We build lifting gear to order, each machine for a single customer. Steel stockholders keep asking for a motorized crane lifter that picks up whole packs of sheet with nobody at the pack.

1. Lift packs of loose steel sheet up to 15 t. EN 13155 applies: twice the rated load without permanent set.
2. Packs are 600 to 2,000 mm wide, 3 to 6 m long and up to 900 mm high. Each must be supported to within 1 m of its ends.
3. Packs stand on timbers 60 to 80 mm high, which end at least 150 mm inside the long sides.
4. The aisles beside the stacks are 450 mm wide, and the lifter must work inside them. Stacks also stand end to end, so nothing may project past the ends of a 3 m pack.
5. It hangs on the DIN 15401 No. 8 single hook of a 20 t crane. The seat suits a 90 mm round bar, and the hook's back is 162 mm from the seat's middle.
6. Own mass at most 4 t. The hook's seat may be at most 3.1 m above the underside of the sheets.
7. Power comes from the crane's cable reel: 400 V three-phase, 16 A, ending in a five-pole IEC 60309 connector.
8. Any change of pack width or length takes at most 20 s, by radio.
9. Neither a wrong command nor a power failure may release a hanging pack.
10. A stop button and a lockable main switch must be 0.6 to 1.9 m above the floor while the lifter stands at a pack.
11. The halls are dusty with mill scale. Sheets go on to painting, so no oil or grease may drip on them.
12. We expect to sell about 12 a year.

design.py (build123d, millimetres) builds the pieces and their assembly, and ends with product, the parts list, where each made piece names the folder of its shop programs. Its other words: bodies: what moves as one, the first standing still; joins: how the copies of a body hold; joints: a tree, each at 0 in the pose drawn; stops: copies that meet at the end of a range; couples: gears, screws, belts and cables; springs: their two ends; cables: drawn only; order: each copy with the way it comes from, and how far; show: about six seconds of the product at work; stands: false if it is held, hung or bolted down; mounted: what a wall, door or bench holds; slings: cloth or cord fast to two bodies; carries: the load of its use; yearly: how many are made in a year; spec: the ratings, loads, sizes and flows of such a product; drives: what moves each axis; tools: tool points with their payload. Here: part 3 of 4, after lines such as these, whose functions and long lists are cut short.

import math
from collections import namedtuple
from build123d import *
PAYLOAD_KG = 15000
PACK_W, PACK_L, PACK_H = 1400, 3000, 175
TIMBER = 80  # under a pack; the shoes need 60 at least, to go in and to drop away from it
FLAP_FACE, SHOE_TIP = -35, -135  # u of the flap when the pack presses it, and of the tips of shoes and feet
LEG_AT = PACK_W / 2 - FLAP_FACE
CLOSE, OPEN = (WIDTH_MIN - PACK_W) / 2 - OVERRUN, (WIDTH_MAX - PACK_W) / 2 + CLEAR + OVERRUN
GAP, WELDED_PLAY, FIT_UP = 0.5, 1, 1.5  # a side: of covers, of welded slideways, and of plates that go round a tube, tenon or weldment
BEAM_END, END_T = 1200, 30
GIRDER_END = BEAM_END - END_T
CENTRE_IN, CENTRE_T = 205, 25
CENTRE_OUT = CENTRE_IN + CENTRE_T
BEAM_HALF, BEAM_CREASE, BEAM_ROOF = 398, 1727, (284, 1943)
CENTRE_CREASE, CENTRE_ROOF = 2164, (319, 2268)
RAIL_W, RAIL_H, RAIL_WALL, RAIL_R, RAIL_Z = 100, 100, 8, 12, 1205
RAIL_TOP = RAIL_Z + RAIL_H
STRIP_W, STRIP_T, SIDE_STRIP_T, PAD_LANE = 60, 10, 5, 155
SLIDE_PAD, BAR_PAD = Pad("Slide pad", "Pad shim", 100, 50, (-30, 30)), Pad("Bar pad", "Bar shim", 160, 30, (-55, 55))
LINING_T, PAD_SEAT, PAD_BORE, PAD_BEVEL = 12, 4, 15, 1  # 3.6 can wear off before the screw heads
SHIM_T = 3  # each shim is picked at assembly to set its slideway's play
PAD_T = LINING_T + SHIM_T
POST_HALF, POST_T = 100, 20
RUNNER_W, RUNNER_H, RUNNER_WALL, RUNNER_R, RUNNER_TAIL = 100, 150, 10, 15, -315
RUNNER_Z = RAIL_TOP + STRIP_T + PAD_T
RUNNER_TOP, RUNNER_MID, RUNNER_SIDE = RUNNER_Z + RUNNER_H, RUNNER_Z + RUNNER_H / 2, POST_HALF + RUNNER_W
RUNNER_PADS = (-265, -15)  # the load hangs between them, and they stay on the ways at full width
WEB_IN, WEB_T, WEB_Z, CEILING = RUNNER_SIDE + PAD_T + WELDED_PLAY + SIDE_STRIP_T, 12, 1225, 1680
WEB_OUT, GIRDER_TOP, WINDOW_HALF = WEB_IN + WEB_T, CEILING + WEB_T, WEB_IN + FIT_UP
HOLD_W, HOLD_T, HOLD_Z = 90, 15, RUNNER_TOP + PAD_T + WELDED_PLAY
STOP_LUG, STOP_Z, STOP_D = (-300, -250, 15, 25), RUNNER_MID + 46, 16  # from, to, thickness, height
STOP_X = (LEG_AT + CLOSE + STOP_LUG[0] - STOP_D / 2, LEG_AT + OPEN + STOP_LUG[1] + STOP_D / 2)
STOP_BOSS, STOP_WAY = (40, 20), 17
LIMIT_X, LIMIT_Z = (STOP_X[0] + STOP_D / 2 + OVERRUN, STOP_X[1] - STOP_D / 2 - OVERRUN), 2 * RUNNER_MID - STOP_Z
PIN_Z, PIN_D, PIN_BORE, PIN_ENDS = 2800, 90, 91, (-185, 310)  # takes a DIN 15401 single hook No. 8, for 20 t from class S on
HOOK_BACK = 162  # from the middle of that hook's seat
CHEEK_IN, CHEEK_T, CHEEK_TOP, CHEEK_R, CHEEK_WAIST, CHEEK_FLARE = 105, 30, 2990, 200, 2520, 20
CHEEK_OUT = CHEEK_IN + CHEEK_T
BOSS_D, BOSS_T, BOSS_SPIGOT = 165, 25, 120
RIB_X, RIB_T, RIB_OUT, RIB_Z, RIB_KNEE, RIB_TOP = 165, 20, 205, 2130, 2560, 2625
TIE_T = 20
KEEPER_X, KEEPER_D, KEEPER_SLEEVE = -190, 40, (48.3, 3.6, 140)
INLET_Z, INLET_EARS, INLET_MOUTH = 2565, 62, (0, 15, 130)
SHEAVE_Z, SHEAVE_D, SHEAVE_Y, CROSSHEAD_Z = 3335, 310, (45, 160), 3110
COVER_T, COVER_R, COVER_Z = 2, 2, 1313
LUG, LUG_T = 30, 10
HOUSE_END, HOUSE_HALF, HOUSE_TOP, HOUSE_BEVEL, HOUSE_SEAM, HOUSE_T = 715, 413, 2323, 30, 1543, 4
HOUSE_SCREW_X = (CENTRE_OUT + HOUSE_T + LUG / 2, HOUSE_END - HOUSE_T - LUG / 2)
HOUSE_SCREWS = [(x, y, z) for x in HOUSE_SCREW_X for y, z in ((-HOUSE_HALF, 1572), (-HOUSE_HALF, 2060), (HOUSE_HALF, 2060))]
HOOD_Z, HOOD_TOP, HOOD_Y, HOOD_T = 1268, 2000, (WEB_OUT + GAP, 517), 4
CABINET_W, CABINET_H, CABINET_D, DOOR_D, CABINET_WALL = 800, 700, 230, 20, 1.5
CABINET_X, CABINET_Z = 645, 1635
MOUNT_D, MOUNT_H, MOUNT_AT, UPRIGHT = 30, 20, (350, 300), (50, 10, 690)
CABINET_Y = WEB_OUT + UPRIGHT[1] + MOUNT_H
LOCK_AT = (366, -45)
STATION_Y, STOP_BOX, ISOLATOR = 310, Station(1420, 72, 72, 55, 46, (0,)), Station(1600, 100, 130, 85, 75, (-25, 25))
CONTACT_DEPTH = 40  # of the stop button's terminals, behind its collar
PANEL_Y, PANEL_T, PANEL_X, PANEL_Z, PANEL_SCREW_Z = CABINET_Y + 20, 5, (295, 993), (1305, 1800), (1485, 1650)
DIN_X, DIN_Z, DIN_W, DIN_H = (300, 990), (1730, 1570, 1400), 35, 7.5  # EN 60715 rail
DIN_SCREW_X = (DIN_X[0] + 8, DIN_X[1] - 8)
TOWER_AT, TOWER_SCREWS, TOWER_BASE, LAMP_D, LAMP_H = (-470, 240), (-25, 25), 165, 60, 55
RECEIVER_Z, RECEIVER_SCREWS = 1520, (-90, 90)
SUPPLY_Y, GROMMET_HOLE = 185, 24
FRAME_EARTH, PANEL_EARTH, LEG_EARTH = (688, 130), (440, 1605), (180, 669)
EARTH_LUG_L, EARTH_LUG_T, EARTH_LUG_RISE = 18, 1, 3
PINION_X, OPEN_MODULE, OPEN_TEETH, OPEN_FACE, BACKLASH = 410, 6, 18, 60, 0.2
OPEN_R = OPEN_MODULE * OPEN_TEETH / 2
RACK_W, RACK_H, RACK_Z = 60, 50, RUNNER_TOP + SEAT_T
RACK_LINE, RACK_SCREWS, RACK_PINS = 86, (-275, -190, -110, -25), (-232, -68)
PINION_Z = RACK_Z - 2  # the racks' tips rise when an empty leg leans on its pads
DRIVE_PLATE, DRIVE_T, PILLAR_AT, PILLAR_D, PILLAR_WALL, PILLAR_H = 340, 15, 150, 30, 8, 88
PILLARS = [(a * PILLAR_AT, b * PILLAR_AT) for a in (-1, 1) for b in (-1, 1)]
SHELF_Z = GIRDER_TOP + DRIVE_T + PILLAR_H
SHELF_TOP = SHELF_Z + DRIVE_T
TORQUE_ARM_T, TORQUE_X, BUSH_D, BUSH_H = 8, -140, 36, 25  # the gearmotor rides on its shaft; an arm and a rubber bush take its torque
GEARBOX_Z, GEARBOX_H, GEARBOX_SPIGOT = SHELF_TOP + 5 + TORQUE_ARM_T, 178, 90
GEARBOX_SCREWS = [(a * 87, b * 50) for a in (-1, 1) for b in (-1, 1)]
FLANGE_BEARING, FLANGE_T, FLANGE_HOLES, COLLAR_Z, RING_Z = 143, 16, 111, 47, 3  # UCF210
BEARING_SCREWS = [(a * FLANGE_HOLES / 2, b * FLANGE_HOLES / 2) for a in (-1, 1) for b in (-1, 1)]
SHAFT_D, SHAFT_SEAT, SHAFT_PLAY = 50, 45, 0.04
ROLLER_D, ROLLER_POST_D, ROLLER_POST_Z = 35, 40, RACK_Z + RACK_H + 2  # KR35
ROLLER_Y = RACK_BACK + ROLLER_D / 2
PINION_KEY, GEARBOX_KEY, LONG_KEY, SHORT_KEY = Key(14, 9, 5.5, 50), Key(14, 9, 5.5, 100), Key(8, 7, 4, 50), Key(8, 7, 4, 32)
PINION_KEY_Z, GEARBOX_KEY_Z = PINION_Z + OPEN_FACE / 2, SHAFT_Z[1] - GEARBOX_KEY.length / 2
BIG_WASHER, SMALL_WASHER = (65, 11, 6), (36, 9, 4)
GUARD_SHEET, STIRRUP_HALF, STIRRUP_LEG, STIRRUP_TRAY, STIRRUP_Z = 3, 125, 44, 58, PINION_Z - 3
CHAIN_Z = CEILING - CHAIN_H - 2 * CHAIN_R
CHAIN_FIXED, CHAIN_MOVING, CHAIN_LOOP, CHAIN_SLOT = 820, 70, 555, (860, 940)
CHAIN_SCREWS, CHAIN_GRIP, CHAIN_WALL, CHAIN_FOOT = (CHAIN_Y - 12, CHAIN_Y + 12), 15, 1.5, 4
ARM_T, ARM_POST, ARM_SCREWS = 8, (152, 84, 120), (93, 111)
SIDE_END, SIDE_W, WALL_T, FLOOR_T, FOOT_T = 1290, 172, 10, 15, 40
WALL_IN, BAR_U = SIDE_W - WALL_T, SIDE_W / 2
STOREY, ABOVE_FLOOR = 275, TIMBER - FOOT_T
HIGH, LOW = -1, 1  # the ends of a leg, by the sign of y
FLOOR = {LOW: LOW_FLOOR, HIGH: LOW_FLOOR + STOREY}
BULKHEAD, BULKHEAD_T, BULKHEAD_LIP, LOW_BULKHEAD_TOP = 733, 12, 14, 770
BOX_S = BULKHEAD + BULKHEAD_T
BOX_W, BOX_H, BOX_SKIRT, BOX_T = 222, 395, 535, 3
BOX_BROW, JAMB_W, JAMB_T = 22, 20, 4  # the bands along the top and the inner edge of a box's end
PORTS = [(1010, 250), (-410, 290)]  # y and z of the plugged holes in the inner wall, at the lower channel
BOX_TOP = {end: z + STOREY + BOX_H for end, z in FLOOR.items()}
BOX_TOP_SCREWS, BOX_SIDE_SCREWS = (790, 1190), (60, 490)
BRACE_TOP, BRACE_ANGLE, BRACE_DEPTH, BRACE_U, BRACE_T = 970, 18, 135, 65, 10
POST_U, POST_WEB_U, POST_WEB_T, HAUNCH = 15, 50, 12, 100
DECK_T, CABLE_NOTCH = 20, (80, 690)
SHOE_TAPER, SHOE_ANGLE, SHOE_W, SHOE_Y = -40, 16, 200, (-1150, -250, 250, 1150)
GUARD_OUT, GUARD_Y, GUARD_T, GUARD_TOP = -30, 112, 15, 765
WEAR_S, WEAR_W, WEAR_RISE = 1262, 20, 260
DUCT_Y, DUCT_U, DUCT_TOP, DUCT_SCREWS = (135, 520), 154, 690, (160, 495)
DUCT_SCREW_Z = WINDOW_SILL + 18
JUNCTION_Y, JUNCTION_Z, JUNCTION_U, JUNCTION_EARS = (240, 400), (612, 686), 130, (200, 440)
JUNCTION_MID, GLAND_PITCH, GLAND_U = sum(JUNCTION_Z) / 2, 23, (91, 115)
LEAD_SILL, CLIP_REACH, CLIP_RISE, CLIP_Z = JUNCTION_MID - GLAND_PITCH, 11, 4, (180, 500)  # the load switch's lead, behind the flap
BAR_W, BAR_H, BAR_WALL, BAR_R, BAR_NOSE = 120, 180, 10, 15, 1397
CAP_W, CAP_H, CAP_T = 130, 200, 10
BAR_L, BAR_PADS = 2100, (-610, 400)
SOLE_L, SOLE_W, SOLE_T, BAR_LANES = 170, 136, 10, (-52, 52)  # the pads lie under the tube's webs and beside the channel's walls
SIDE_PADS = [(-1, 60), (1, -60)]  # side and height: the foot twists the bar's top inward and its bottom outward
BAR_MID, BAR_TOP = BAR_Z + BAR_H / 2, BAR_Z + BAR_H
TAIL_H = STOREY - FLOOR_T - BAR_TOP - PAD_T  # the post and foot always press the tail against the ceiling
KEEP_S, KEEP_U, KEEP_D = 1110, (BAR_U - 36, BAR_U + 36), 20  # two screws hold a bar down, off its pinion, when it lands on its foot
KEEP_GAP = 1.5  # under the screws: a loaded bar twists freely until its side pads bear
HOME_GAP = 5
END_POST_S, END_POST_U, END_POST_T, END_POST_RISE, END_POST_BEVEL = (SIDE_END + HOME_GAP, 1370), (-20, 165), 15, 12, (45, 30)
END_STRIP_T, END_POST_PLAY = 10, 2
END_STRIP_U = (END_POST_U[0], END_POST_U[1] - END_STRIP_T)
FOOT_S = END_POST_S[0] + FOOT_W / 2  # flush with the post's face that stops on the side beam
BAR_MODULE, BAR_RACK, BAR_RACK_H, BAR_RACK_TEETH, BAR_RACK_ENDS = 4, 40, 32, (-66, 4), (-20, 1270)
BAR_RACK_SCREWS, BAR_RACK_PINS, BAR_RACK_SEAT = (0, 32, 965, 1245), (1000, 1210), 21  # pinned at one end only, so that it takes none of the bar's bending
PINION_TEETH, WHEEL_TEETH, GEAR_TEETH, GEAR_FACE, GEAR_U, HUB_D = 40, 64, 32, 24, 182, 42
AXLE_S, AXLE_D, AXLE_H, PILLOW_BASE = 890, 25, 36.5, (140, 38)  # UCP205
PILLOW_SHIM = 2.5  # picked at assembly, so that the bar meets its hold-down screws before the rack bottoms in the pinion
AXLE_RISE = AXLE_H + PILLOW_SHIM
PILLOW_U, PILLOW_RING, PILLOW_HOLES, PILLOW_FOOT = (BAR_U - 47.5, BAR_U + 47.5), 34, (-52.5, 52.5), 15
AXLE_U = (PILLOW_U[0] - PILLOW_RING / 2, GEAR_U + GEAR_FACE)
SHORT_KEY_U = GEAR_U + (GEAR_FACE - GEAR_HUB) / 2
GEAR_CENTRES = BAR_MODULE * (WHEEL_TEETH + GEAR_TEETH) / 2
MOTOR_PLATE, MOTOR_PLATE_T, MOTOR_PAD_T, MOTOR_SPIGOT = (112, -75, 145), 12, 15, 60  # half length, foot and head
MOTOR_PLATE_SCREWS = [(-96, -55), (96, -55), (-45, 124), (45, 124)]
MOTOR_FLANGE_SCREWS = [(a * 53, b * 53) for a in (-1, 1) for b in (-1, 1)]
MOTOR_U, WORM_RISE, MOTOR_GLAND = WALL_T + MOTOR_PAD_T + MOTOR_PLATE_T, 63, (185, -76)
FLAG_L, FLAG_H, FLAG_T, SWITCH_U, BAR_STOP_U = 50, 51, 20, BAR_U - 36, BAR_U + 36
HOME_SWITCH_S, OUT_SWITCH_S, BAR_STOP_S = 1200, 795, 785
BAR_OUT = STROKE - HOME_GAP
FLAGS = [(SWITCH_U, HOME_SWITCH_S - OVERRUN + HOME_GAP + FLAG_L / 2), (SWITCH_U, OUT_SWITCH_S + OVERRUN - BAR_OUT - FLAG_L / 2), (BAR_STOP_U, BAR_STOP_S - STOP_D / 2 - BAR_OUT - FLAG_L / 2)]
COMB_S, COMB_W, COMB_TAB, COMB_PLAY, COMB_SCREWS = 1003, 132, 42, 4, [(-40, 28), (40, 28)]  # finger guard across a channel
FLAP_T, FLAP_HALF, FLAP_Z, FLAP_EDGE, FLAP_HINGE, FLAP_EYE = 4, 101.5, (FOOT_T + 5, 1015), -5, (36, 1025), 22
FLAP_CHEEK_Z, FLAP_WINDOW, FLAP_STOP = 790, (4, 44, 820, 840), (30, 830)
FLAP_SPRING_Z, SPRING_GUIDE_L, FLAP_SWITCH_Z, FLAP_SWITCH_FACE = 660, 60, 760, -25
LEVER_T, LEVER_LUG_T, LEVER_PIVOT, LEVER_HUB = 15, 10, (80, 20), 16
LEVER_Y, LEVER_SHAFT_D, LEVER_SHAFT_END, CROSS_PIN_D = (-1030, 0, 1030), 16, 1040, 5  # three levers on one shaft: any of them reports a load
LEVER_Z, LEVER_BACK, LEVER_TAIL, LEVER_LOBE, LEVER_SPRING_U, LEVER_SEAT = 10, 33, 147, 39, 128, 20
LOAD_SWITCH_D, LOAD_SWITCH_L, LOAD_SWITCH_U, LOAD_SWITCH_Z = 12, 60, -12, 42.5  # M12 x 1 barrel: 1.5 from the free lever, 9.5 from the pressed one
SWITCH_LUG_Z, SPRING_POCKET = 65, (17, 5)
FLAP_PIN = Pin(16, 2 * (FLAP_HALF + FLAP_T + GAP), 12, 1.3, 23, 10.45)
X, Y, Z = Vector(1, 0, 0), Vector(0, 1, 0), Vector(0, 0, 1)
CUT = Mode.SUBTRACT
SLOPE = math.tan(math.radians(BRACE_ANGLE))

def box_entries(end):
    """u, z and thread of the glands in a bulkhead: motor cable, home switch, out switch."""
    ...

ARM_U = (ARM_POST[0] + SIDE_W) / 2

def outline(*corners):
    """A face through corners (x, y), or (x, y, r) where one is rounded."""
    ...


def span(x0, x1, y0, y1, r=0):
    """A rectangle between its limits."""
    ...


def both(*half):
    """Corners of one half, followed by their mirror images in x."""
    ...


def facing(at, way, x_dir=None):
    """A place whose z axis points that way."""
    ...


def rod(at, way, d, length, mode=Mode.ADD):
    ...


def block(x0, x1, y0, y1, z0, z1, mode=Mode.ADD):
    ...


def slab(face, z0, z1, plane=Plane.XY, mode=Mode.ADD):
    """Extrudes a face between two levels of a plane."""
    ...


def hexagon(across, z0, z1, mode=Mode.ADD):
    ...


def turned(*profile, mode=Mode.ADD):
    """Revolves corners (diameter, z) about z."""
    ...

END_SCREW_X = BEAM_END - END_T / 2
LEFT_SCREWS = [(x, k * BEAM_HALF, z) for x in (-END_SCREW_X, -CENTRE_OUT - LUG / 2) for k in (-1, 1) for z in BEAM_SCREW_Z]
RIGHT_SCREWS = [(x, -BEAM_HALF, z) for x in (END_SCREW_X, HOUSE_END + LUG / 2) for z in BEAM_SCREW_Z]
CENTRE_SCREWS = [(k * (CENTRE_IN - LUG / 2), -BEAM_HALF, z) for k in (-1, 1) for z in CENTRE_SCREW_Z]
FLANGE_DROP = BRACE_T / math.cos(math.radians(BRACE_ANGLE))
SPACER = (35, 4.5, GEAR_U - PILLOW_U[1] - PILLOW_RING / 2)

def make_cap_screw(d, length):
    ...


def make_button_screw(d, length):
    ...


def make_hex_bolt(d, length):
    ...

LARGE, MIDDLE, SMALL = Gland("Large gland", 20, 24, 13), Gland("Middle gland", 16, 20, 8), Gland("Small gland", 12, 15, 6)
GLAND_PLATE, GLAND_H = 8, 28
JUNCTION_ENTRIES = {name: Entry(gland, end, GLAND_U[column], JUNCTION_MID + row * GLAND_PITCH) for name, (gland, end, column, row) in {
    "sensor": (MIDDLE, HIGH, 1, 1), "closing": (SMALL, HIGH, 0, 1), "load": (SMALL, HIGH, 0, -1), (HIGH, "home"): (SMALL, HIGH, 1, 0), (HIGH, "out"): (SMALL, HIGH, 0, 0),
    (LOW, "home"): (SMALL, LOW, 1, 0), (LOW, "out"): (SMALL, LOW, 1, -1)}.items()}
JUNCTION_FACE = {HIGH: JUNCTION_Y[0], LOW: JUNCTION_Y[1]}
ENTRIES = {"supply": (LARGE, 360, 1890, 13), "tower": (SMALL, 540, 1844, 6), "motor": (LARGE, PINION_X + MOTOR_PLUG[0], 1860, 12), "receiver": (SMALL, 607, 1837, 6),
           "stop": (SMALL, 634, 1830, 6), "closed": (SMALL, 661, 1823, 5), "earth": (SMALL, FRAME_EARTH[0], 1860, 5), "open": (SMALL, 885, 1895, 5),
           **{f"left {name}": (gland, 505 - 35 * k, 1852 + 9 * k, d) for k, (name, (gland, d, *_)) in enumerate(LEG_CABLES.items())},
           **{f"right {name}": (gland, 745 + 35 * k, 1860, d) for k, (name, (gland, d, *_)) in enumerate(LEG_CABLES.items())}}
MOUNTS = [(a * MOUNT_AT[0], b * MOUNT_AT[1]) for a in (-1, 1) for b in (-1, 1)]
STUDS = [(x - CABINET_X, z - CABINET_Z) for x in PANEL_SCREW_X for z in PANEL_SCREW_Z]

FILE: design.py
def make_cabinet_door():
    w, h, t = CABINET_W / 2 - 2, CABINET_H / 2 - 2, CABINET_WALL
    with BuildPart() as part:
        slab(span(-w, w, -h, h, 4), -DOOR_D, 0, Plane.XZ)
        block(t + 2 - w, w - t - 2, 0, DOOR_D - t, t + 2 - h, h - t - 2, CUT)
        rod((LOCK_AT[0], 0, LOCK_AT[1]), Y, 26, DOOR_D)
        rod((LOCK_AT[0], 0, LOCK_AT[1]), Y, 10.5, DOOR_D, CUT)
        for z in (-250, 250):
            rod((-w, 7, z - 30), Z, 12, 60)
    return part.part


def make_door_lock():
    """It opens only with a double-bit key."""
    with BuildPart() as part:
        slab(span(-14, 14, -55, 55, 10), 0, 6)
        turned((0, -DOOR_D - 12), (10, -DOOR_D - 12), (10, 0), (24, 0), (24, 9), (22, 10), (0, 10))
        turned((5, 2), (14, 2), (14, 10), (5, 10), mode=CUT)
    return part.part


def make_rubber_mount():
    with BuildPart() as part:
        turned((0, -8), (8, -8), (8, 0), (MOUNT_D, 0), (MOUNT_D, MOUNT_H), (8, MOUNT_H), (8, MOUNT_H - 12), (0, MOUNT_H - 12))
    return part.part


def make_gland(gland):
    with BuildPart() as part:
        turned((0, -GLAND_PLATE), (gland.thread, -GLAND_PLATE), (gland.thread, 10), (gland.across, 10), (gland.across, GLAND_H - 6), (gland.bore + 3, GLAND_H), (0, GLAND_H))
        hexagon(gland.across, 0, 5)
        rod((0, 0, -GLAND_PLATE), Z, gland.bore, GLAND_PLATE + GLAND_H, CUT)
    return part.part


def make_grommet():
    with BuildPart() as part:
        turned((14, -3), (GROMMET_HOLE, -3), (GROMMET_HOLE + 1.5, 0), (GROMMET_HOLE, 0), (GROMMET_HOLE, COVER_T), (32, COVER_T), (30, COVER_T + 3), (14, COVER_T + 3))
    return part.part


def make_earth_lug():
    """A toothed ring terminal; its barrel points along x."""
    with BuildPart() as part:
        slab(span(-5.5, EARTH_LUG_L - 6, -5.5, 5.5, 5), 0, EARTH_LUG_T)
        rod((EARTH_LUG_L, 0, EARTH_LUG_RISE), -X, 5.5, 11)
        rod((0, 0, 0), Z, 5.3, EARTH_LUG_T, CUT)
    return part.part


def make_cable_clip():
    """Its lead runs along y."""
    with BuildPart() as part:
        slab(span(-6, CLIP_REACH, -6, 6, 2), 0, 1)
        rod((CLIP_REACH, -4, CLIP_RISE), Y, 7, 8)
        rod((CLIP_REACH, -6, CLIP_RISE), Y, 4.2, 12, CUT)
        rod((0, 0, 0), Z, 5.3, 1, CUT)
    return part.part


def make_din_rail():
    with BuildPart() as part:
        slab(outline(*both((13.5, 0), (13.5, DIN_H - 1), (DIN_W / 2, DIN_H - 1), (DIN_W / 2, DIN_H), (12.5, DIN_H), (12.5, 1))), *DIN_X, Plane.YZ)
        for x in DIN_SCREW_X:
            rod((x, 0, 0), Z, 5.5, 1, CUT)
    return part.part


Device = namedtuple("Device", "name w h depth rail xs grams")
DEVICES = {
    "Main fuse": Device("fuse holder 3-pole 400 V with 16 A fuses", 45, 80, 70, 0, [325], 300),
    "Terminal strip": Device("terminal strip 2.5 mm2 400 V with earth terminals", 540, 60, 50, 0, [620], 900),
    "Phase monitor": Device("phase monitor relay 400 V", 22, 90, 100, 0, [920], 130),
    "Safety relay": Device("two-channel safety relay 24 V", 22, 90, 115, 0, [960], 200),
    "Safety contactor": Device("safety contactor 400 V 12 A, coil 24 V", 45, 80, 95, 1, [325, 373], 450),
    "Motor breaker": Device("motor breaker 400 V, 1 to 4 A", 45, 90, 90, 1, [485 + 92 * k for k in range(5)], 280),
    "Load relay": Device("two-channel safety relay 24 V for a safety switch", 22, 90, 115, 1, [888, 911], 200),
    "Power supply": Device("power supply 400 V to 24 V 5 A 120 W with fuse", 50, 110, 120, 1, [950], 650),
    "Controller": Device("controller 24 V, 24 inputs, 16 outputs", 100, 90, 70, 2, [384], 400),
    "Reversing contactor": Device("reversing contactor 400 V 9 A, coils 24 V", 88, 80, 95, 2, [485 + 92 * k for k in range(5)], 800),
    "Brake rectifier": Device("brake rectifier 400 V to 180 V 1 A", 17, 70, 60, 2, [908 + 18 * k for k in range(5)], 60),
}


def make_device(device):
    """A rail-mounted device: terminal shoulders, a raised front, and a sprung foot that clips behind the rail's flanges."""
    h, d, lip = device.h / 2, device.depth, DIN_W / 2
    with BuildPart() as part:
        slab(outline(*both((lip, DIN_H), (lip, DIN_H - 1), (lip - 0.7, DIN_H - 1), (lip, 4), (h, 4), (h, 0.7 * d), (0.55 * h, 0.7 * d), (0.55 * h, d))), -device.w / 2, device.w / 2, Plane.YZ)
    return part.part


def station(box):
    """A wall box with an ear above and below; its cables come in through its back."""
    with BuildPart() as part:
        slab(span(-box.w / 2, box.w / 2, -box.h / 2, box.h / 2, 6), 0, box.depth)
        fillet(part.edges().group_by(Axis.Z)[-1], 3)
        slab(span(-10, 10, -box.ears - 8, box.ears + 8, 5), 0, 4)
        for k in (-1, 1):
            rod((0, k * box.ears, 0), Z, 5.5, 4, CUT)
    return part.part


def make_stop_box():
    with BuildPart() as part:
        add(station(STOP_BOX))
        slab(span(3 - STOP_BOX.w / 2, STOP_BOX.w / 2 - 3, 3 - STOP_BOX.h / 2, STOP_BOX.h / 2 - 3, 3), 3, STOP_BOX.depth - 12, mode=CUT)
        rod((0, 0, STOP_BOX.depth), -Z, 22, 12, CUT)
        rod((0, 0, 0), Z, 12, 3, CUT)
    return part.part


def make_isolator():
    """With its rotary handle, which takes a padlock."""
    with BuildPart() as part:
        add(station(ISOLATOR))
        rod((0, 0, ISOLATOR.depth), Z, 64, 12)
        slab(span(-7, 7, -34, 34, 5), ISOLATOR.depth + 12, ISOLATOR.depth + 32)
        rod((-7, 22, ISOLATOR.depth + 22), X, 8, 14, CUT)
    return part.part


def make_stop_button():
    with BuildPart() as part:
        turned((0, -CONTACT_DEPTH), (22, -CONTACT_DEPTH), (22, 0), (30, 0), (30, 12), (40, 16), (40, 28, 7), (0, 28))
    return part.part


def make_supply_inlet():
    """IEC 60309 wall inlet; its back lies on z = 0 and its cable leaves toward -y."""
    with BuildPart() as part:
        slab(span(-INLET_EARS - 14, INLET_EARS + 14, -14, 14, 6), 0, 3)
        slab(span(-45, 45, -70, 70, 10), 0, 85)
        rod(INLET_MOUTH, -Z, 68, 45)
        rod(INLET_MOUTH, -Z, 56, 35, CUT)
        rod((0, -70, SUPPLY_Y - CHEEK_OUT - LUG_T), -Y, 28, 25)
        for k in (-1, 1):
            rod((k * INLET_EARS, 0, 0), Z, 9, 3, CUT)
    return part.part


CONNECTOR_L = 95


def make_supply_connector():
    """On the crane's cable; its locking ring bears on z = 0."""
    with BuildPart() as part:
        turned((0, -34), (56, -34), (56, 0), (72, 0), (72, 18), (58, 18), (52, 65), (34, 72), (34, CONNECTOR_L - 3), (28, CONNECTOR_L), (0, CONNECTOR_L))
    return part.part


def make_radio_receiver():
    with BuildPart() as part:
        slab(span(-60, 60, -115, 115, 10), 0, 50)
        fillet(part.edges().group_by(Axis.Z)[-1], 5)
        for y in RECEIVER_SCREWS:
            rod((0, y, 0), Z, 5, 12, CUT)
        rod((0, 0, 0), Z, 28, 4, CUT)
    return part.part


def make_tower_base():
    with BuildPart() as part:
        turned((14, 6), (28, 4), (28, 0), (70, 0), (70, 12), (25, 20), (25, TOWER_BASE - 60), (LAMP_D, TOWER_BASE - 50), (LAMP_D, TOWER_BASE), (30, TOWER_BASE), (30, TOWER_BASE - 8), (14, TOWER_BASE - 8))
        for x in TOWER_SCREWS:
            rod((x, 0, 0), Z, 5, 12, CUT)
    return part.part


def make_lamp():
    with BuildPart() as part:
        turned((0, -7), (30, -7), (30, 0), (LAMP_D, 0), (LAMP_D, LAMP_H, 2), (30, LAMP_H), (30, LAMP_H - 8), (0, LAMP_H - 8))
    return part.part


def make_hook_block():
    """The crane's bottom block and hook with its latch, about the hook pin. Its back is toward the keeper pin."""
    sheave, cross, seat = SHEAVE_Z - PIN_Z, CROSSHEAD_Z - PIN_Z, PIN_D / 2 + 0.2
    with BuildPart() as part:
        with BuildSketch(Plane.XZ):
            add(outline((125, 75, 20), (135, -140, 125), (-HOOK_BACK, -140, 135), (-HOOK_BACK, 110, 70), (-38, 190, 40), (-38, cross), (38, cross), (38, 165, 25), (-60, 85, 40), (-seat, 0), (seat, 0), (75, 75, 10)))
            Circle(seat, mode=CUT)
        extrude(amount=45, both=True)
        slab(outline((30, 190), (36, 200), (86, 66), (74, 60)), -20, 20, Plane.XZ)
        rod((0, -125, cross), Y, 120, 250)
        for k in (-1, 1):
            rod((0, k * SHEAVE_Y[0], sheave), Y * k, SHEAVE_D, SHEAVE_Y[1] - SHEAVE_Y[0])
            slab(outline((-130, sheave), (-95, cross - 85, 70), (95, cross - 85, 70), (130, sheave)), k * 85, k * 110, Plane.XZ)
        rod((0, -SHEAVE_Y[1] - 6, sheave), Y, 24, 2 * SHEAVE_Y[1] + 12)
    return part.part


def make_sheet_pack():
    """The load, with the two timbers that are strapped under it."""
    with BuildPart() as part:
        block(-PACK_W / 2, PACK_W / 2, -PACK_L / 2, PACK_L / 2, FOOT_T, FOOT_T + PACK_H)
        for y in (-700, 700):
            block(-550, 550, y - TIMBER / 2, y + TIMBER / 2, -ABOVE_FLOOR, FOOT_T)
    return part.part


# ================================================================ where each copy goes, in the order of assembly
# All screws but those of the covers and the earth lugs are set with medium thread locker.
SCREWS = {  # piece: standard, diameter, length
    "Cover screw": ("ISO7380", 8, 12), "Panel screw": ("ISO7380", 8, 16), "Axle screw": ("ISO7380", 8, 16), "Shaft screw": ("ISO7380", 10, 25), "Small screw": ("ISO7380", 5, 8),
    "Earth screw": ("ISO7380", 5, 8), "Clip screw": ("ISO7380", 5, 12), "Pad screw": ("ISO7380", 8, 16), "Short pad screw": ("ISO7380", 8, 12), "Port screw": ("ISO7380", 10, 10),
    "Chain screw": ("ISO4762", 4, 16), "Spigot screw": ("ISO4762", 5, 8), "Flap stop": ("ISO4762", 8, 16), "Flange screw": ("ISO4762", 8, 25), "Pillow screw": ("ISO4762", 10, 30),
    "Bar rack screw": ("ISO4762", 10, 30), "Motor screw": ("ISO4762", 10, 25), "Gearbox screw": ("ISO4762", 12, 25), "Bush screw": ("ISO4762", 12, 40), "Rack screw": ("ISO4762", 12, 65),
    "Pillar screw": ("ISO4762", 12, 130), "Post screw": ("ISO4762", 16, 40), "Bar stop": ("ISO4762", STOP_D, 60), "Lock screw": ("ISO4017", 10, 30), "Bearing bolt": ("ISO4017", 14, 30),
    "Carriage stop": ("ISO4017", STOP_D, 50), "Handle bolt": ("ISO4017", 16, 30), "Hold-down screw": ("ISO4017", KEEP_D, 90),
}
SPRING_PINS = {"Spring pin": (10, 60), "Bar rack pin": (10, 40), "Cross pin": (CROSS_PIN_D, 30)}

places, bodies, joins, order, joints, couples, stops, springs, drives, tools = {}, {"crane": []}, [], [], [], [], [], [], [], []


def make_screw(piece):
    standard, d, length = SCREWS[piece]
    return {"ISO4762": make_cap_screw, "ISO7380": make_button_screw, "ISO4017": make_hex_bolt}[standard](d, length)


def listed(v):
    return [round(c, 3) + 0.0 for c in v]


class Group:
    """Pieces that are put together aside, step by step; base places the group's own coordinates in the product."""

    def __init__(self, name, body, base=Location()):
        self.name, self.body, self.base, self.steps = name, body, base, []

    def point(self, *at):
        return listed((self.base * Pos(*at)).position)

    def way(self, way):
        return listed((self.base * Pos(way)).position - self.base.position)

    def copy(self, piece, at, body=None, **joined):
        places.setdefault(piece, []).append(self.base * at)
        name = f"{piece}-{len(places[piece])}"
        bodies.setdefault(body or self.body, []).append(name)
        joins.extend([name, other, kind] for kind, others in joined.items() for other in others)
        return name

    def step(self, names, way=None, travel=60):
        if isinstance(way, list):
            self.steps.append({"put": names, "path": [self.way(move) for move in way]})
        else:
            self.steps.append({"put": names, "from": self.way(way), "travel": travel} if way is not None else {"put": names})
        return names

    def put(self, piece, at, way=None, travel=60, body=None, **joined):
        return self.step([self.copy(piece, at, body, **joined)], way, travel)[0]

    def unit(self, fixed, moving, at, body, way, travel=60, turn=0):
        """The two parts of a bought unit."""
        return self.step([self.copy(fixed, at), self.copy(moving, at * Rot(0, 0, turn), body)], way, travel)

    def screws(self, piece, spots, way, body=None, travel=0):
        return self.step([self.copy(piece, facing(at, way), body) for at in spots], way, travel or SCREWS[piece][2] + 5)

    def lugs(self, spots, way, on):
        return self.step([self.copy("Lug", facing(at, -way), weld=[on]) for at in spots], way, 30)

    def pad(self, pad, at, way, length_way, aside=None, shimmed=True):
        path, back = [way * 35, aside] if aside else way, Vector(at) + way * (SHIM_T if shimmed else 0)
        if shimmed:
            self.put(pad.shim, facing(at, way, length_way), path, 30)
        self.put(pad.piece, facing(back, way, length_way), path, 30)
        self.step([self.copy("Pad screw" if shimmed else "Short pad screw", facing(back + way * PAD_SEAT + length_way * k, way)) for k in pad.screws], path, 30)

    def earth(self, at, way, barrel, travel=20):
        self.put("Earth lug", facing(at, way, barrel), way, travel)
        self.screws("Earth screw", [Vector(at) + way * EARTH_LUG_T], way, travel=travel)

    def aside(self, name, body=None):
        return Group(f"{self.name} {name}".strip(), body or self.body, self.base)

    def take(self, group, way=None, travel=60):
        order.append({"group": group.name, "steps": group.steps})
        self.step(["@" + group.name], way, travel)


def across(x, y=0, z=0):
    """For a piece drawn in (y, z), with its thickness from x on."""
    return facing((x, y, z), X, Y)


def upright(y0, y1, x=0, z=0):
    """For a piece drawn in (x, z), with its thickness between y0 and y1."""
    return facing((x, max(y0, y1), z), -Y, X)


def half_turn(side):
    return Rot(0, 0, 0 if side > 0 else 180)


def swing(along, across_, level):
    """Degrees through which a point at (along, across_) from a pivot turns until its distance across_ is level."""
    return math.degrees(math.asin(level / math.hypot(along, across_)) - math.atan2(across_, along))


def hinge(group, name, on, at, axis, **more):
    joints.append({"name": name, "type": "hinge", "on": on, "moves": name, "at": group.point(*at), "axis": group.way(axis), **more})


def weld_frame(frame):
    """The bail and centre plates come first. The girder is built through them piece by piece, so that nothing has to pass at a close fit."""
    left = frame.put("Centre plate", across(-CENTRE_OUT))
    cheeks = {k: frame.put("Bail cheek", upright(k * CHEEK_IN, k * CHEEK_OUT), X, weld=[left]) for k in (-1, 1)}
    right = frame.put("Centre plate", across(CENTRE_IN), X, weld=cheeks.values())
    centre, webs, rails, through = {-1: left, 1: right}, {}, {}, X * (BEAM_END + CENTRE_OUT + 50)
    lid = frame.aside("girder top")
    top = lid.put("Girder top", Pos(0, 0, CEILING), weld=[left, right])
    lid.put("Pinion guard", Pos(PINION_X, 0, STIRRUP_Z), -Z, weld=[top])
    frame.take(lid, [-Z * 20, through])
    for k, piece in ((-1, "Front web"), (1, "Rear web")):
        half = frame.aside(piece.lower())
        webs[k] = half.put(piece, upright(k * WEB_IN, k * WEB_OUT), weld=[top, left, right])
        half.put("Hold-down bar", Pos(0, k * (WEB_IN - HOLD_W / 2), HOLD_Z), -Y * k, 120, weld=[webs[k]])
        frame.take(half, [-Y * k * 20 - Z * 5, through])
        rails[k] = frame.put("Rail tube", Pos(0, k * (WEB_IN - RAIL_W / 2), RAIL_Z + RAIL_H / 2), [Z * 10 - Y * k * 10, through], weld=[webs[k], left, right])
    girder = [top, *webs.values(), *rails.values()]
    ends = {k: frame.put(piece, half_turn(k) * across(GIRDER_END), X * k, weld=girder) for k, piece in ((1, "End plate"), (-1, "Left end plate"))}
    for k in (-1, 1):  # once the girder has taken its shape, its strips are set straight and parallel on a gauge bar
        frame.put("Side strip", facing((0, k * WEB_IN, RUNNER_MID), -Y * k, X), X, 2 * BEAM_END + 50, weld=[webs[k]])
        frame.put("Slide strip", Pos(0, k * PAD_LANE, RAIL_TOP), X, 2 * BEAM_END + 50, weld=[rails[k], *ends.values()])
    for k, web in webs.items():
        frame.step([frame.copy("Stop boss", facing((-k * x, k * WEB_OUT, STOP_Z), Y * k), weld=[web]) for x in STOP_X], Y * k, 200)
    frame.put("Bail tie", Pos(0, 0, CENTRE_ROOF[1] + COVER_T - TIE_T), Z, 800, weld=[*cheeks.values(), left, right])
    for k, cheek in cheeks.items():
        boss = frame.put("Pin boss", facing((0, k * (CHEEK_OUT + BOSS_T), PIN_Z), -Y * k), Y * k, 100, weld=[cheek])
        for x in (-RIB_X, RIB_X):
            frame.put("Bail rib", half_turn(k) * across(x - RIB_T / 2), Y * k, 100, weld=[cheek])
    frame.put("Pin sleeve", facing((0, CHEEK_OUT + BOSS_T, PIN_Z), Y, -X), Y, weld=[boss])
    frame.put("Keeper sleeve", facing((KEEPER_X, -CHEEK_OUT, PIN_Z), -Y), -Y, weld=[cheeks[-1]])
    frame.lugs([(k * INLET_EARS, CHEEK_OUT + LUG_T, INLET_Z) for k in (-1, 1)], Y, cheeks[1])
    for k in (-1, 1):
        frame.put("Cabinet upright", upright(WEB_OUT, WEB_OUT + UPRIGHT[1], CABINET_X + k * MOUNT_AT[0], CABINET_Z), Y, weld=[webs[1]])
    hood = upright(*HOOD_Y, (CENTRE_OUT + GIRDER_END) / 2, (HOOD_Z + HOOD_TOP) / 2)
    floor = frame.put("Cabinet hood", hood * Rot(0, 0, 180), Y, 300, weld=[right])
    roof = frame.put("Cabinet hood", hood, Y, 300, weld=[ends[1], floor])
    arch = frame.put("Drive arch", across(CENTRE_OUT), X, weld=[right])
    wall = frame.put("Drive wall", across(HOUSE_END - HOUSE_T), Z, 500, weld=[top, webs[-1], roof])
    frame.put("Drive skirt", upright(-HOUSE_HALF, BOX_T - HOUSE_HALF), -Y, weld=[arch, wall])
    for k in (-1, 1):
        frame.lugs([at for at in LEFT_SCREWS if at[0] > -END_SCREW_X and at[1] * k > 0], Y * k, left)
        for j in (-1, 1):
            frame.lugs([(x, k * BEAM_HALF, z) for x, _, z in CENTRE_SCREWS if x * j > 0], Y * k, centre[j])
        for x, on in zip(HOUSE_SCREW_X, (arch, wall)):
            frame.lugs([at for at in HOUSE_SCREWS if at[0] == x and at[1] * k > 0], Y * k, on)
    frame.lugs([at for at in RIGHT_SCREWS if at[0] < END_SCREW_X], -Y, wall)


def weld_leg(leg):
    """The channels are welded round a gauge core, and their tracks stay bare. Returns the copies that moving pieces run against."""
    inner = leg.put("Inner wall", across(0))
    middle = leg.put("Middle plate", Pos(0, 0, FOOT_T + STOREY), X, weld=[inner])
    outer = leg.put("Outer wall", across(WALL_IN), X, weld=[middle])  # while both channels are still open to the torch
    bottom = leg.put("Bottom plate", Pos(0, 0, FOOT_T), -Z, weld=[inner, outer])
    top = leg.put("Top plate", Pos(0, 0, FOOT_T + 2 * STOREY), Z, RUNNER_TOP, weld=[inner, outer])
    web = leg.put("Post web", across(POST_WEB_U), [Z * 15, -X * 100], weld=[top])
    cheeks = {k: leg.put("Post cheek", upright(k * POST_HALF, k * (POST_HALF - POST_T)), Y * k, weld=[inner, outer, top, web]) for k in (-1, 1)}
    deck = leg.put("Carriage deck", Pos(0, 0, RUNNER_TOP - DECK_T), Z, weld=[outer, *cheeks.values()])
    braces = {LOW: leg.put("Junction brace", across(BRACE_U), Z, weld=[top, cheeks[LOW]]), HIGH: leg.put("Brace plate", facing((BRACE_U + BRACE_T, 0, 0), -X, -Y), Z, weld=[top, cheeks[HIGH]])}
    for y in DUCT_SCREWS:
        leg.step([leg.copy("Duct lug", across(DUCT_U - LUG_T, k * y, DUCT_SCREW_Z), weld=[top]) for k in (-1, 1)], Z)
    for end, ceiling in ((LOW, middle), (HIGH, top)):
        leg.put("Stop boss", Pos(BAR_STOP_U, end * BAR_STOP_S, FLOOR[end] + STOREY), [Z * 15, X * 100], weld=[ceiling])
        leg.put("Motor pad", across(WALL_T, end * AXLE_S, FLOOR[end] + STOREY + AXLE_RISE + GEAR_CENTRES), X, 200, weld=[inner])
        leg.lugs([(WALL_T + LUG / 2, end * s, BOX_TOP[end] - BOX_T) for s in BOX_TOP_SCREWS], Z, inner)
        leg.put("Box jamb", upright(end * SIDE_END, end * (SIDE_END - JAMB_T), z=FLOOR[end] + STOREY), Y * end, weld=[inner])
    runners = {}
    for end, piece in ((LOW, "Low bulkhead"), (HIGH, "High bulkhead")):
        slant = Vector(0, end, -SLOPE).normalized()
        start = Vector((BRACE_U + WALL_IN) / 2, end * POST_HALF, BRACE_TOP - FLANGE_DROP)
        leg.put("Brace flange", facing(start, Vector(0, end * SLOPE, 1), slant), Vector(0, end * SLOPE, 1).normalized(), weld=[outer, braces[end]])
        saddle = leg.put(piece, upright(end * BULKHEAD, end * BOX_S), Z, 1000, weld=[inner, outer, braces[end]])
        leg.lugs([(BOX_W - BOX_T, end * (BOX_S + LUG / 2), BOX_TOP[end] - down) for down in BOX_SIDE_SCREWS], X, saddle)
        leg.put("Wear strip", upright(end * WEAR_S, end * (WEAR_S + WEAR_W)), -X, weld=[inner])
        leg.put("Guard rib", upright(end * GUARD_Y, end * (GUARD_Y + GUARD_T)), [Z * 15, -X * 120], weld=[inner, braces[end]])
        runners[end] = leg.put("Runner", Pos(0, end * (POST_HALF + RUNNER_W / 2), RUNNER_MID) * Rot(90 - 90 * end, 0, 0), Y * end, weld=[cheeks[end], deck])
        for y in (LEVER_T / 2 + GAP, LEVER_Y[-1] - LEVER_T / 2 - WELDED_PLAY - LEVER_LUG_T):
            leg.put("Lever lug", upright(end * y, end * (y + LEVER_LUG_T)), -Z, weld=[bottom])
    leg.put("Switch lug", Pos(0, 0, SWITCH_LUG_Z - LUG_T), -X, weld=[inner])
    shoes = [leg.put("Shoe", Pos(0, y, 0), -Z, weld=[inner, bottom, outer]) for y in SHOE_Y]
    seat = leg.put("Rack seat", Pos(0, 0, RUNNER_TOP), Z, weld=[deck])
    # the lower lug trips the travel switches
    lug, _ = [leg.put("Stop lug", upright(-RUNNER_SIDE, -RUNNER_SIDE - STOP_LUG[2], z=z - STOP_Z), -Y, weld=[runners[-1]]) for z in (STOP_Z, LIMIT_Z)]
    leg.put("Chain post", across(ARM_POST[0]), Z, weld=[deck])
    return {"inner": inner, "bottom": bottom, "seat": seat, "lug": lug, "shoe": shoes[1]}


def build_bar(leg, end, name):
    """Welds one extension bar, screws its rack and pads on and pushes it home; returns its rack, stop flag, post plate and foot."""
    bar, floor, size = leg.aside(name.split()[1] + " bar", name), FLOOR[end], {LOW: "Short", HIGH: "Tall"}[end]
    lengthwise, (tail, front) = lambda z, s=0: Pos(BAR_U, end * s, floor + z) * Rot(0, 0, 90 * end), BAR_PADS
    tube = bar.put("Extension bar", lengthwise(BAR_MID))
    for s in BAR_PADS:
        bar.put("Sole plate", lengthwise(PAD_T, s), -Z, weld=[tube])
    bar.put("Tail block", lengthwise(BAR_TOP, tail), Z, weld=[tube])
    flags = [bar.put("Switch flag", across(u - FLAG_T / 2, end * s, floor + BAR_TOP), Z, weld=[tube]) for u, s in FLAGS]
    plates = [bar.put(f"{size} post plate", upright(end * s, end * (s + END_POST_T)), Y * end, 150, weld=[tube]) for s in END_POST_S]
    bar.put("Bar cap", upright(end * BAR_NOSE, end * (BAR_NOSE + CAP_T), BAR_U, floor + BAR_MID), Y * end, weld=[tube])
    strips = [bar.put(f"{size} post strip", across(u) if end > 0 else facing((u + END_STRIP_T, 0, 0), -X, -Y), X * k, weld=plates) for k, u in zip((-1, 1), END_STRIP_U)]
    foot = bar.put("Foot", Pos(0, end * FOOT_S, 0), -Z, weld=[*plates, *strips])
    rack = bar.put("Bar rack", lengthwise(BAR_TOP) * upright(BAR_RACK / 2, -BAR_RACK / 2), Z)
    bar.step([bar.copy("Bar rack pin", lengthwise(BAR_TOP - BAR_WALL + 1, s), press=[rack, tube]) for s in BAR_RACK_PINS], Z, 50)
    bar.screws("Bar rack screw", [(BAR_U, end * s, floor + BAR_TOP + BAR_RACK_SEAT) for s in BAR_RACK_SCREWS], Z, travel=50)
    for u in BAR_LANES:
        bar.pad(BAR_PAD, (BAR_U + u, end * front, floor + PAD_T), -Z, Y)
        bar.pad(BAR_PAD, (BAR_U + u, end * tail, floor + PAD_T), -Z, Y, shimmed=False)  # these touch only when the bar lands on its foot
        bar.pad(BAR_PAD, (BAR_U + u, end * tail, floor + BAR_TOP + TAIL_H), Z, Y)
    for s in BAR_PADS:
        for k, z in SIDE_PADS:
            bar.pad(BAR_PAD, (BAR_U + k * BAR_W / 2, end * s, floor + BAR_MID + z), X * k, Y)
    leg.take(bar, Y * end, BAR_L)
    return rack, flags[-1], plates[0], foot


def build_extension(leg, end, name, wall):
    """One bar with its stop, hold-down screws, switches, pinion, gearmotor and wheel."""
    rack, flag, post, foot = build_bar(leg, end, name)
    deck, y, pinion_body, gear_body = FLOOR[end] + STOREY, end * AXLE_S, name + " pinion", name + " gear"
    axle_z, motor_z, tier = deck + AXLE_RISE, deck + AXLE_RISE + GEAR_CENTRES, name.split()[1]
    [stop] = leg.screws("Bar stop", [(BAR_STOP_U, end * BAR_STOP_S, deck + STOP_BOSS[1])], Z, travel=BOX_H)
    leg.step([leg.copy("Hold-down nut", Pos(u, end * KEEP_S, deck)) for u in KEEP_U], Z)
    leg.screws("Hold-down screw", [(u, end * KEEP_S, FLOOR[end] + BAR_TOP + KEEP_GAP + SCREWS["Hold-down screw"][2]) for u in KEEP_U], Z)
    leg.step([leg.copy("Travel switch", Pos(SWITCH_U, end * s, deck)) for s in (HOME_SWITCH_S, OUT_SWITCH_S)], [Z * 60, X * 250])
    leg.put("Channel guard", Pos(BAR_U, end * COMB_S, deck) * half_turn(end), [Z * 85, X * 250])
    leg.screws("Clip screw", [(BAR_U + u, end * (COMB_S + s), deck + GUARD_SHEET) for u, s in COMB_SCREWS], Z, travel=BOX_H)

    axle, on_axle = leg.aside(tier + " axle", pinion_body), lambda u: across(u, y, axle_z)
    axle.put("Pinion axle", on_axle(0))
    axle.put("Long key", on_axle(BAR_U) * Pos(AXLE_D / 2 - LONG_KEY.depth, 0, 0), Y, 15)
    pinion = axle.put("Rack pinion", on_axle(0), -X, 120)
    for k, u in zip((-1, 1), PILLOW_U):
        axle.step([axle.copy("Pillow block", on_axle(u), leg.body), axle.copy("Pillow insert", on_axle(u))], X * k, 120)
    axle.put("Small washer", on_axle(AXLE_U[0] - SMALL_WASHER[2]), -X, 15)
    axle.screws("Axle screw", [(AXLE_U[0] - SMALL_WASHER[2], y, axle_z)], -X)
    leg.step([leg.copy("Pillow shim", Pos(u, y, deck) * Rot(0, 0, 90)) for u in PILLOW_U], Z)
    leg.take(axle, [Z * 60, X * 250])
    leg.screws("Pillow screw", [(u, y + s, deck + PILLOW_SHIM + PILLOW_FOOT) for u in PILLOW_U for s in PILLOW_HOLES], Z, travel=BOX_H)

    for (u, z, _), gland in zip(box_entries(end), (MIDDLE, SMALL, SMALL)):
        leg.put(gland.piece, facing((u, end * BOX_S, z), Y * end), [Y * end * 45, X * 150])

    motor, on_motor = leg.aside(tier + " motor"), lambda u: across(u, y, motor_z) * Rot(0, 0, 180 / GEAR_TEETH)
    case, output = motor.unit({LOW: "Low gearmotor", HIGH: "High gearmotor"}[end], "Gearmotor output", across(MOTOR_U, y, motor_z), gear_body, None, turn=180 / GEAR_TEETH)
    motor.put("Motor plate", across(MOTOR_U - MOTOR_PLATE_T, y, motor_z), -X, 20)
    motor.screws("Flange screw", [(MOTOR_U - MOTOR_PLATE_T, y + a, motor_z + b) for a, b in MOTOR_FLANGE_SCREWS], -X)
    leg.take(motor, X, 250)
    leg.screws("Motor screw", [(MOTOR_U, y + a, motor_z + b) for a, b in MOTOR_PLATE_SCREWS], X)

    leg.put("Wheel spacer", on_axle(GEAR_U - SPACER[2]), X, 70, pinion_body)
    leg.put("Short key", on_motor(SHORT_KEY_U) * Pos(AXLE_D / 2 - SHORT_KEY.depth, 0, 0), (on_motor(0) * Pos(X)).position - on_motor(0).position, 15, gear_body)
    gears = []
    for piece, on, z, body in (("Drive wheel", on_axle, axle_z, pinion_body), ("Drive gear", on_motor, motor_z, gear_body)):
        gears.append(leg.put(piece, on(GEAR_U), X, 60, body))
        leg.put("Small washer", on(GEAR_U + GEAR_FACE), X, 15, body)
        leg.screws("Axle screw", [(GEAR_U + GEAR_FACE + SMALL_WASHER[2], y, z)], X, body)

    leg.put({LOW: "Low box cover", HIGH: "High box cover"}[end], across(0, 0, BOX_TOP[end]), X, 250)
    leg.screws("Cover screw", [(WALL_T + LUG / 2, end * s, BOX_TOP[end]) for s in BOX_TOP_SCREWS], Z)
    leg.screws("Cover screw", [(BOX_W, end * (BOX_S + LUG / 2), BOX_TOP[end] - down) for down in BOX_SIDE_SCREWS], X)

    radius = BAR_MODULE * PINION_TEETH / 2
    joints.append({"name": name, "type": "slide", "on": leg.body, "moves": name, "at": leg.point(BAR_U, 0, FLOOR[end] + BAR_MID), "axis": leg.way(Y * end), "range": [-HOME_GAP, BAR_OUT]})
    hinge(leg, pinion_body, leg.body, (BAR_U, y, axle_z), X * end)
    hinge(leg, gear_body, leg.body, (GEAR_U, y, motor_z), X * end)
    couples.append({"follows": pinion_body, "drive": name, "ratio": math.degrees(1 / radius), "between": [pinion, rack]})
    couples.append({"follows": gear_body, "drive": pinion_body, "ratio": -WHEEL_TEETH / GEAR_TEETH, "between": gears[::-1]})
    stops.extend([{"joint": name, "at": -HOME_GAP, "between": [post, wall]}, {"joint": name, "at": BAR_OUT, "between": [flag, stop]}])
    # 0.37 kW: 2.5 N m x 80 x 0.5 x 2 x 0.95 on an 80 mm radius
    drives.append({"joint": name, "by": [case, output], "rated": 2400, "peak": 4500, "speed": 73, "brake": True})


def build_load_sensing(leg, side_name, parts):
    """Three levers on one shaft, their spring, and the switch that sees them only when all are free."""
    body, (u, z) = side_name + " lever", LEVER_PIVOT
    spring = leg.put("Lever spring", Pos(LEVER_SPRING_U, 0, LEVER_SEAT), -Z, 40)
    rocker = leg.aside("lever", body)
    lever = rocker.put("Load lever", upright(-LEVER_T / 2, LEVER_T / 2))
    rocker.screws("Spigot screw", [(LEVER_SPRING_U, 0, LEVER_SEAT)], Z, travel=30)
    leg.take(rocker, -Z)
    near, far = leg.step([leg.copy("Load lever", upright(y - LEVER_T / 2, y + LEVER_T / 2), body) for y in LEVER_Y if y], -Z)
    shaft = leg.put("Lever shaft", facing((u, 0, z), Y, X), Y, 2 * SIDE_END, body)
    leg.step([leg.copy("Cross pin", Pos(u, y, z - SPRING_PINS["Cross pin"][1] / 2), body, press=[on, shaft]) for y, on in zip(LEVER_Y, (near, lever, far))], -Z, 40)
    down = -swing(LEVER_TAIL - u, LEVER_LOBE - z, FOOT_T - z)
    up = -swing(u, FOOT_T - z, LEVER_BACK - z)
    hinge(leg, body, leg.body, (u, 0, z), Y, range=[down, up], holds_by="load", after={"right leg": OPEN})
    stops.extend([{"joint": body, "at": down, "between": [lever, parts["bottom"]]}, {"joint": body, "at": up, "between": [lever, parts["inner"]]}])
    springs.append({"copy": spring, "from": [leg.body, leg.point(LEVER_SPRING_U, 0, FOOT_T + SPRING_POCKET[1])], "to": [body, leg.point(LEVER_SPRING_U, 0, LEVER_SEAT)]})

    leg.put("Load switch", Pos(LOAD_SWITCH_U, 0, SWITCH_LUG_Z), Z, 30)
    leg.put(SMALL.piece, facing((POST_WEB_U, 0, LEAD_SILL), -X), [-X * 10, Z * 20, -X * 100])
    for z in CLIP_Z:
        leg.put("Cable clip", facing((0, CLIP_REACH, z), -X, -Y), -X)
        leg.screws("Small screw", [(-1, CLIP_REACH, z)], -X, travel=60)


def build_flap(leg, side_name, parts):
    """The closing flap with its spring and switch."""
    flap_body, back = side_name + " flap", FLAP_FACE + FLAP_T
    leg.put("Closing switch", facing((POST_WEB_U, 0, FLAP_SWITCH_Z), -X), -X, 40)
    leg.put("Spring guide", facing((POST_WEB_U, 0, FLAP_SPRING_Z), -X), -X, 120)
    spring = leg.put("Flap spring", facing((back, 0, FLAP_SPRING_Z), X), -X, 100)
    flap = leg.put("Closing flap", Location(), -X, 120, flap_body)
    pivot = (FLAP_HINGE[0], 0, FLAP_HINGE[1])
    pin = leg.put("Flap pin", facing(pivot, Y), Y, FLAP_PIN.grip + 20)
    for k in (-1, 1):
        leg.put("Flap clip", facing(Vector(pivot) + Y * (k * FLAP_PIN.grip / 2), Y * k, Z), -Z, 15, snap=[pin])
    screw, _ = [leg.put("Flap stop", facing((FLAP_STOP[0], k * POST_HALF, FLAP_STOP[1]), Y * k), [Y * k * 30, -X * 120]) for k in (-1, 1)]
    shut = swing(pivot[2] - FLAP_Z[0], pivot[0] - FLAP_EDGE, pivot[0])
    out = swing(pivot[2] - FLAP_STOP[1], FLAP_STOP[0] - pivot[0], FLAP_WINDOW[1] - 6.5 - pivot[0])
    hinge(leg, flap_body, leg.body, pivot, Y, range=[shut, out], holds_by="load", after={"right leg": OPEN})
    stops.extend([{"joint": flap_body, "at": shut, "between": [flap, parts["inner"]]}, {"joint": flap_body, "at": out, "between": [flap, screw]}])
    springs.append({"copy": spring, "from": [leg.body, leg.point(POST_WEB_U, 0, FLAP_SPRING_Z)], "to": [flap_body, leg.point(back, 0, FLAP_SPRING_Z)]})


def build_junction(leg):
    """The earth lug and the junction box, under their ducts."""
    leg.earth((BRACE_U + BRACE_T, -LEG_EARTH[0], LEG_EARTH[1]), X, Y, 200)
    box = leg.aside("junction box")
    box.put("Junction box", Location())
    for face, y in JUNCTION_FACE.items():
        box.step([box.copy(gland.piece, facing((u, y, z), Y * end)) for gland, end, u, z in JUNCTION_ENTRIES.values() if end == face], Y * face, 20)
    leg.take(box, [Z * 5, X * 120])
    leg.screws("Clip screw", [(BRACE_U + BRACE_T + 4, y, JUNCTION_MID) for y in JUNCTION_EARS], X)
    for k in (-1, 1):
        leg.put("Cable duct", upright(k * DUCT_Y[0], k * DUCT_Y[1]), X, 120)
        leg.screws("Cover screw", [(DUCT_U + COVER_T, k * y, DUCT_SCREW_Z) for y in DUCT_SCREWS], X)


def build_leg(frame, side, side_name):
    leg = Group(side_name + " leg", side_name + " leg", frame.base * half_turn(side) * Pos(LEG_AT, 0, 0))
    joints.append({"name": leg.body, "type": "slide", "on": "frame", "moves": leg.body, "at": leg.point(0, 0, RUNNER_MID), "axis": leg.way(X), "range": [CLOSE, OPEN]})
    parts = weld_leg(leg)
    build_load_sensing(leg, side_name, parts)
    for end, tier in ((HIGH, "upper"), (LOW, "lower")):
        build_extension(leg, end, f"{side_name} {tier} bar", parts["inner"])
    leg.screws("Port screw", [(0, *at) for at in PORTS], -X)
    build_flap(leg, side_name, parts)
    build_junction(leg)
    for u in RUNNER_PADS:
        for k in (-1, 1):
            leg.pad(SLIDE_PAD, (u, k * PAD_LANE, RUNNER_Z), -Z, X, Y * k * SIDE_END)
            leg.pad(SLIDE_PAD, (u, k * PAD_LANE, RUNNER_TOP), Z, X, Y * k * SIDE_END)
            leg.pad(SLIDE_PAD, (u, k * RUNNER_SIDE, RUNNER_MID), Y * k, X)
    leg.put("Chain arm", Pos(0, 0, CHAIN_Z - ARM_T), Z)
    leg.screws("Panel screw", [(ARM_U, y, CHAIN_Z) for y in ARM_SCREWS], Z)
    rack = leg.put("Short rack" if side > 0 else "Long rack", Pos(0, 0, RACK_Z), Z)
    leg.step([leg.copy("Spring pin", Pos(u, RACK_LINE, RACK_Z - 12), press=[rack, parts["seat"]]) for u in RACK_PINS], Z, 70)
    leg.screws("Rack screw", [(u, RACK_LINE, RACK_Z + RACK_H) for u in RACK_SCREWS], Z)
    frame.take(leg, X * side, 2 * BEAM_END if side < 0 else 1.2 * BEAM_END)
    bolts = frame.screws("Carriage stop", [(side * x, -side * (WEB_OUT + STOP_BOSS[1]), STOP_Z) for x in STOP_X], -Y * side, travel=200)
    stops.extend({"joint": leg.body, "at": at, "between": [parts["lug"], bolt]} for at, bolt in zip((CLOSE, OPEN), bolts))
    tools.append({"on": parts["shoe"], "at": leg.point((SHOE_TIP + FLAP_FACE) / 2, 0, FOOT_T), "payload_kg": PAYLOAD_KG / 2})

    chain = frame.copy("Energy chain", half_turn(side))
    frame.steps.append({"put": [chain], "in_place": "threaded"})
    frame.screws("Chain screw", [(side * (CHAIN_FIXED - CHAIN_GRIP), side * y, GIRDER_TOP) for y in CHAIN_SCREWS], Z)
    frame.screws("Clip screw", [(side * (LEG_AT + CHAIN_MOVING - CHAIN_GRIP), side * y, CHAIN_Z + CHAIN_FOOT) for y in CHAIN_SCREWS], Z, leg.body)
    return leg, rack, chain


def build_opening_drive(frame, racks):
    turning, at = "opening pinion", lambda z, x=0, y=0: Pos(PINION_X + x, y, z)
    spots = lambda points, z: [(PINION_X + x, y, z) for x, y in points]

    def bearing(group, z):
        group.unit("Flange bearing", "Flange insert", at(z) * Rot(0, 180, 0), turning, -Z)
        group.screws("Bearing bolt", spots(BEARING_SCREWS, z - FLANGE_T), -Z)

    def set_screw(group, z):
        group.put("Set screw", facing((PINION_X, (SHAFT_D - SHAFT_PLAY) / 2 + 8, z - COLLAR_Z), Y), Y, 12, turning)

    lower = frame.aside("pinion unit")
    lower.put("Bearing plate", at(GIRDER_TOP))
    bearing(lower, GIRDER_TOP)
    lower.put("Pinion shaft", at(0), -Z, 400, turning)
    set_screw(lower, GIRDER_TOP)
    lower.put("Pinion shroud", at(PINION_Z + OPEN_FACE), -Z, 70, turning)
    lower.put("Pinion key", at(PINION_KEY_Z, SHAFT_SEAT / 2 - PINION_KEY.depth), X, 20, turning)
    pinion = lower.put("Opening pinion", at(PINION_Z), -Z, 70, turning)
    lower.put("Large washer", at(PINION_Z - BIG_WASHER[2]), -Z, 15, turning)
    lower.screws("Shaft screw", spots([(0, 0)], PINION_Z - BIG_WASHER[2]), -Z, turning)
    for k, name in ((1, "right roller"), (-1, "left roller")):
        lower.put("Roller post", at(0, 0, k * ROLLER_Y), -Z)
        lower.screws("Post screw", spots([(0, k * ROLLER_Y)], GIRDER_TOP + DRIVE_T), Z)
        _, roller = lower.unit("Roller stud", "Back-up roller", at(ROLLER_POST_Z, 0, k * ROLLER_Y), name, -Z, 40)
        hinge(frame, name, "frame", (PINION_X, k * ROLLER_Y, ROLLER_POST_Z - 11), Z)
        couples.append({"follows": name, "drive": name.replace("roller", "leg"), "between": [roller, racks[k]], "friction": True})
    frame.take(lower, Z, 220)
    frame.step([frame.copy("Pillar", at(GIRDER_TOP + DRIVE_T, x, y)) for x, y in PILLARS], Z)

    upper = frame.aside("upper bearing")
    upper.put("Gearbox plate", at(SHELF_Z))
    bearing(upper, SHELF_Z)
    frame.take(upper, Z, 600)
    frame.screws("Pillar screw", spots(PILLARS, SHELF_TOP), Z)
    set_screw(frame, SHELF_Z)
    frame.put("Shaft spacer", at(SHELF_Z - RING_Z), Z, 250, turning)

    motor = frame.aside("gearmotor unit")
    case, output = motor.unit("Opening gearmotor", "Opening output", at(GEARBOX_Z), turning, None)
    motor.put("Torque arm", at(GEARBOX_Z - TORQUE_ARM_T), -Z, 20)
    motor.screws("Gearbox screw", spots(GEARBOX_SCREWS, GEARBOX_Z - TORQUE_ARM_T), -Z)
    frame.take(motor, Z, 600)
    frame.put("Torque bush", at(SHELF_TOP, TORQUE_X), Z)
    frame.screws("Bush screw", spots([(TORQUE_X, 0)], SHELF_TOP + BUSH_H), Z)
    frame.put("Gearbox key", at(GEARBOX_KEY_Z, SHAFT_D / 2 - GEARBOX_KEY.depth), Z, 120, turning)
    frame.put("Large washer", at(GEARBOX_Z + GEARBOX_H), Z, 15, turning)
    frame.screws("Shaft screw", spots([(0, 0)], GEARBOX_Z + GEARBOX_H + BIG_WASHER[2]), Z, turning)
    frame.step([frame.copy("Travel switch", facing((x, -WEB_OUT, LIMIT_Z), -Y)) for x in LIMIT_X], -Y, 30)

    hinge(frame, turning, "frame", (PINION_X, 0, PINION_Z + OPEN_FACE / 2), -Z)
    couples.insert(0, {"follows": turning, "drive": "right leg", "ratio": math.degrees(1 / OPEN_R), "between": [pinion, racks[1]]})
    couples.insert(1, {"follows": "left leg", "drive": turning, "ratio": math.radians(OPEN_R), "between": [racks[-1], pinion]})
    # 1.1 kW: 7.5 N m x 160 x 0.45 = 540 N m; the limiter slips at 450 N m, on a 54 mm radius
    drives.insert(0, {"joint": "right leg", "by": [case, output], "rated": 8300, "peak": 8300, "speed": 49, "brake": True})

def build_cabinet(frame):
    inside = lambda x, y, z: (CABINET_X + x, CABINET_Y + y, CABINET_Z + z)
    frame.earth((*FRAME_EARTH, GIRDER_TOP), Z, Y, CABINET_H)
    frame.step([frame.copy("Rubber mount", facing(inside(x, -MOUNT_H, z), Y)) for x, z in MOUNTS], Y, 20)
    shell = frame.aside("cabinet")
    shell.put("Cabinet", Pos(*inside(0, 0, 0)))
    shell.step([shell.copy(gland.piece, facing((x, CABINET_Y, z), -Y)) for gland, x, z, _ in ENTRIES.values()], -Y, 20)
    frame.take(shell, Y, 320)
    frame.screws("Cover screw", [inside(x, CABINET_WALL, z) for x, z in MOUNTS], Y)
    panel, face = frame.aside("mounting plate"), PANEL_Y + PANEL_T
    panel.put("Mounting plate", upright(PANEL_Y, face))
    rails = panel.step([panel.copy("DIN rail", facing((0, face, z), Y, X)) for z in DIN_Z], Y, 20)
    panel.screws("Small screw", [(x, face + 1, z) for x in DIN_SCREW_X for z in DIN_Z], Y)
    panel.earth((PANEL_EARTH[0], face, PANEL_EARTH[1]), Y, Z)
    for piece, device in DEVICES.items():
        panel.step([panel.copy(piece, facing((x, face, DIN_Z[device.rail]), Y, X), snap=[rails[device.rail]]) for x in device.xs], Y, 20)
    frame.take(panel, Y, 260)
    frame.screws("Panel screw", [(CABINET_X + x, face, CABINET_Z + z) for x, z in STUDS], Y)
    frame.put("Cabinet door", Pos(*inside(0, CABINET_D, 0)), Y)
    frame.put("Door lock", facing(inside(LOCK_AT[0], CABINET_D + DOOR_D, LOCK_AT[1]), Y, X), Y)


def build_stations(frame):
    """The stop button and the isolator, in the open on the left end plate."""
    for piece, box, gland in (("Stop box", STOP_BOX, SMALL), ("Isolator", ISOLATOR, LARGE)):
        frame.step([frame.copy(gland.piece, facing((-GIRDER_END, STATION_Y + y, box.z), X)) for y in box.leads], X, 20)
        frame.put(piece, facing((-BEAM_END, STATION_Y, box.z), -X, -Y), -X)
        frame.screws("Clip screw", [(-BEAM_END - 4, STATION_Y, box.z + k * box.ears) for k in (-1, 1)], -X)
    frame.put("Stop button", facing((-BEAM_END - STOP_BOX.depth, STATION_Y, STOP_BOX.z), -X), -X)
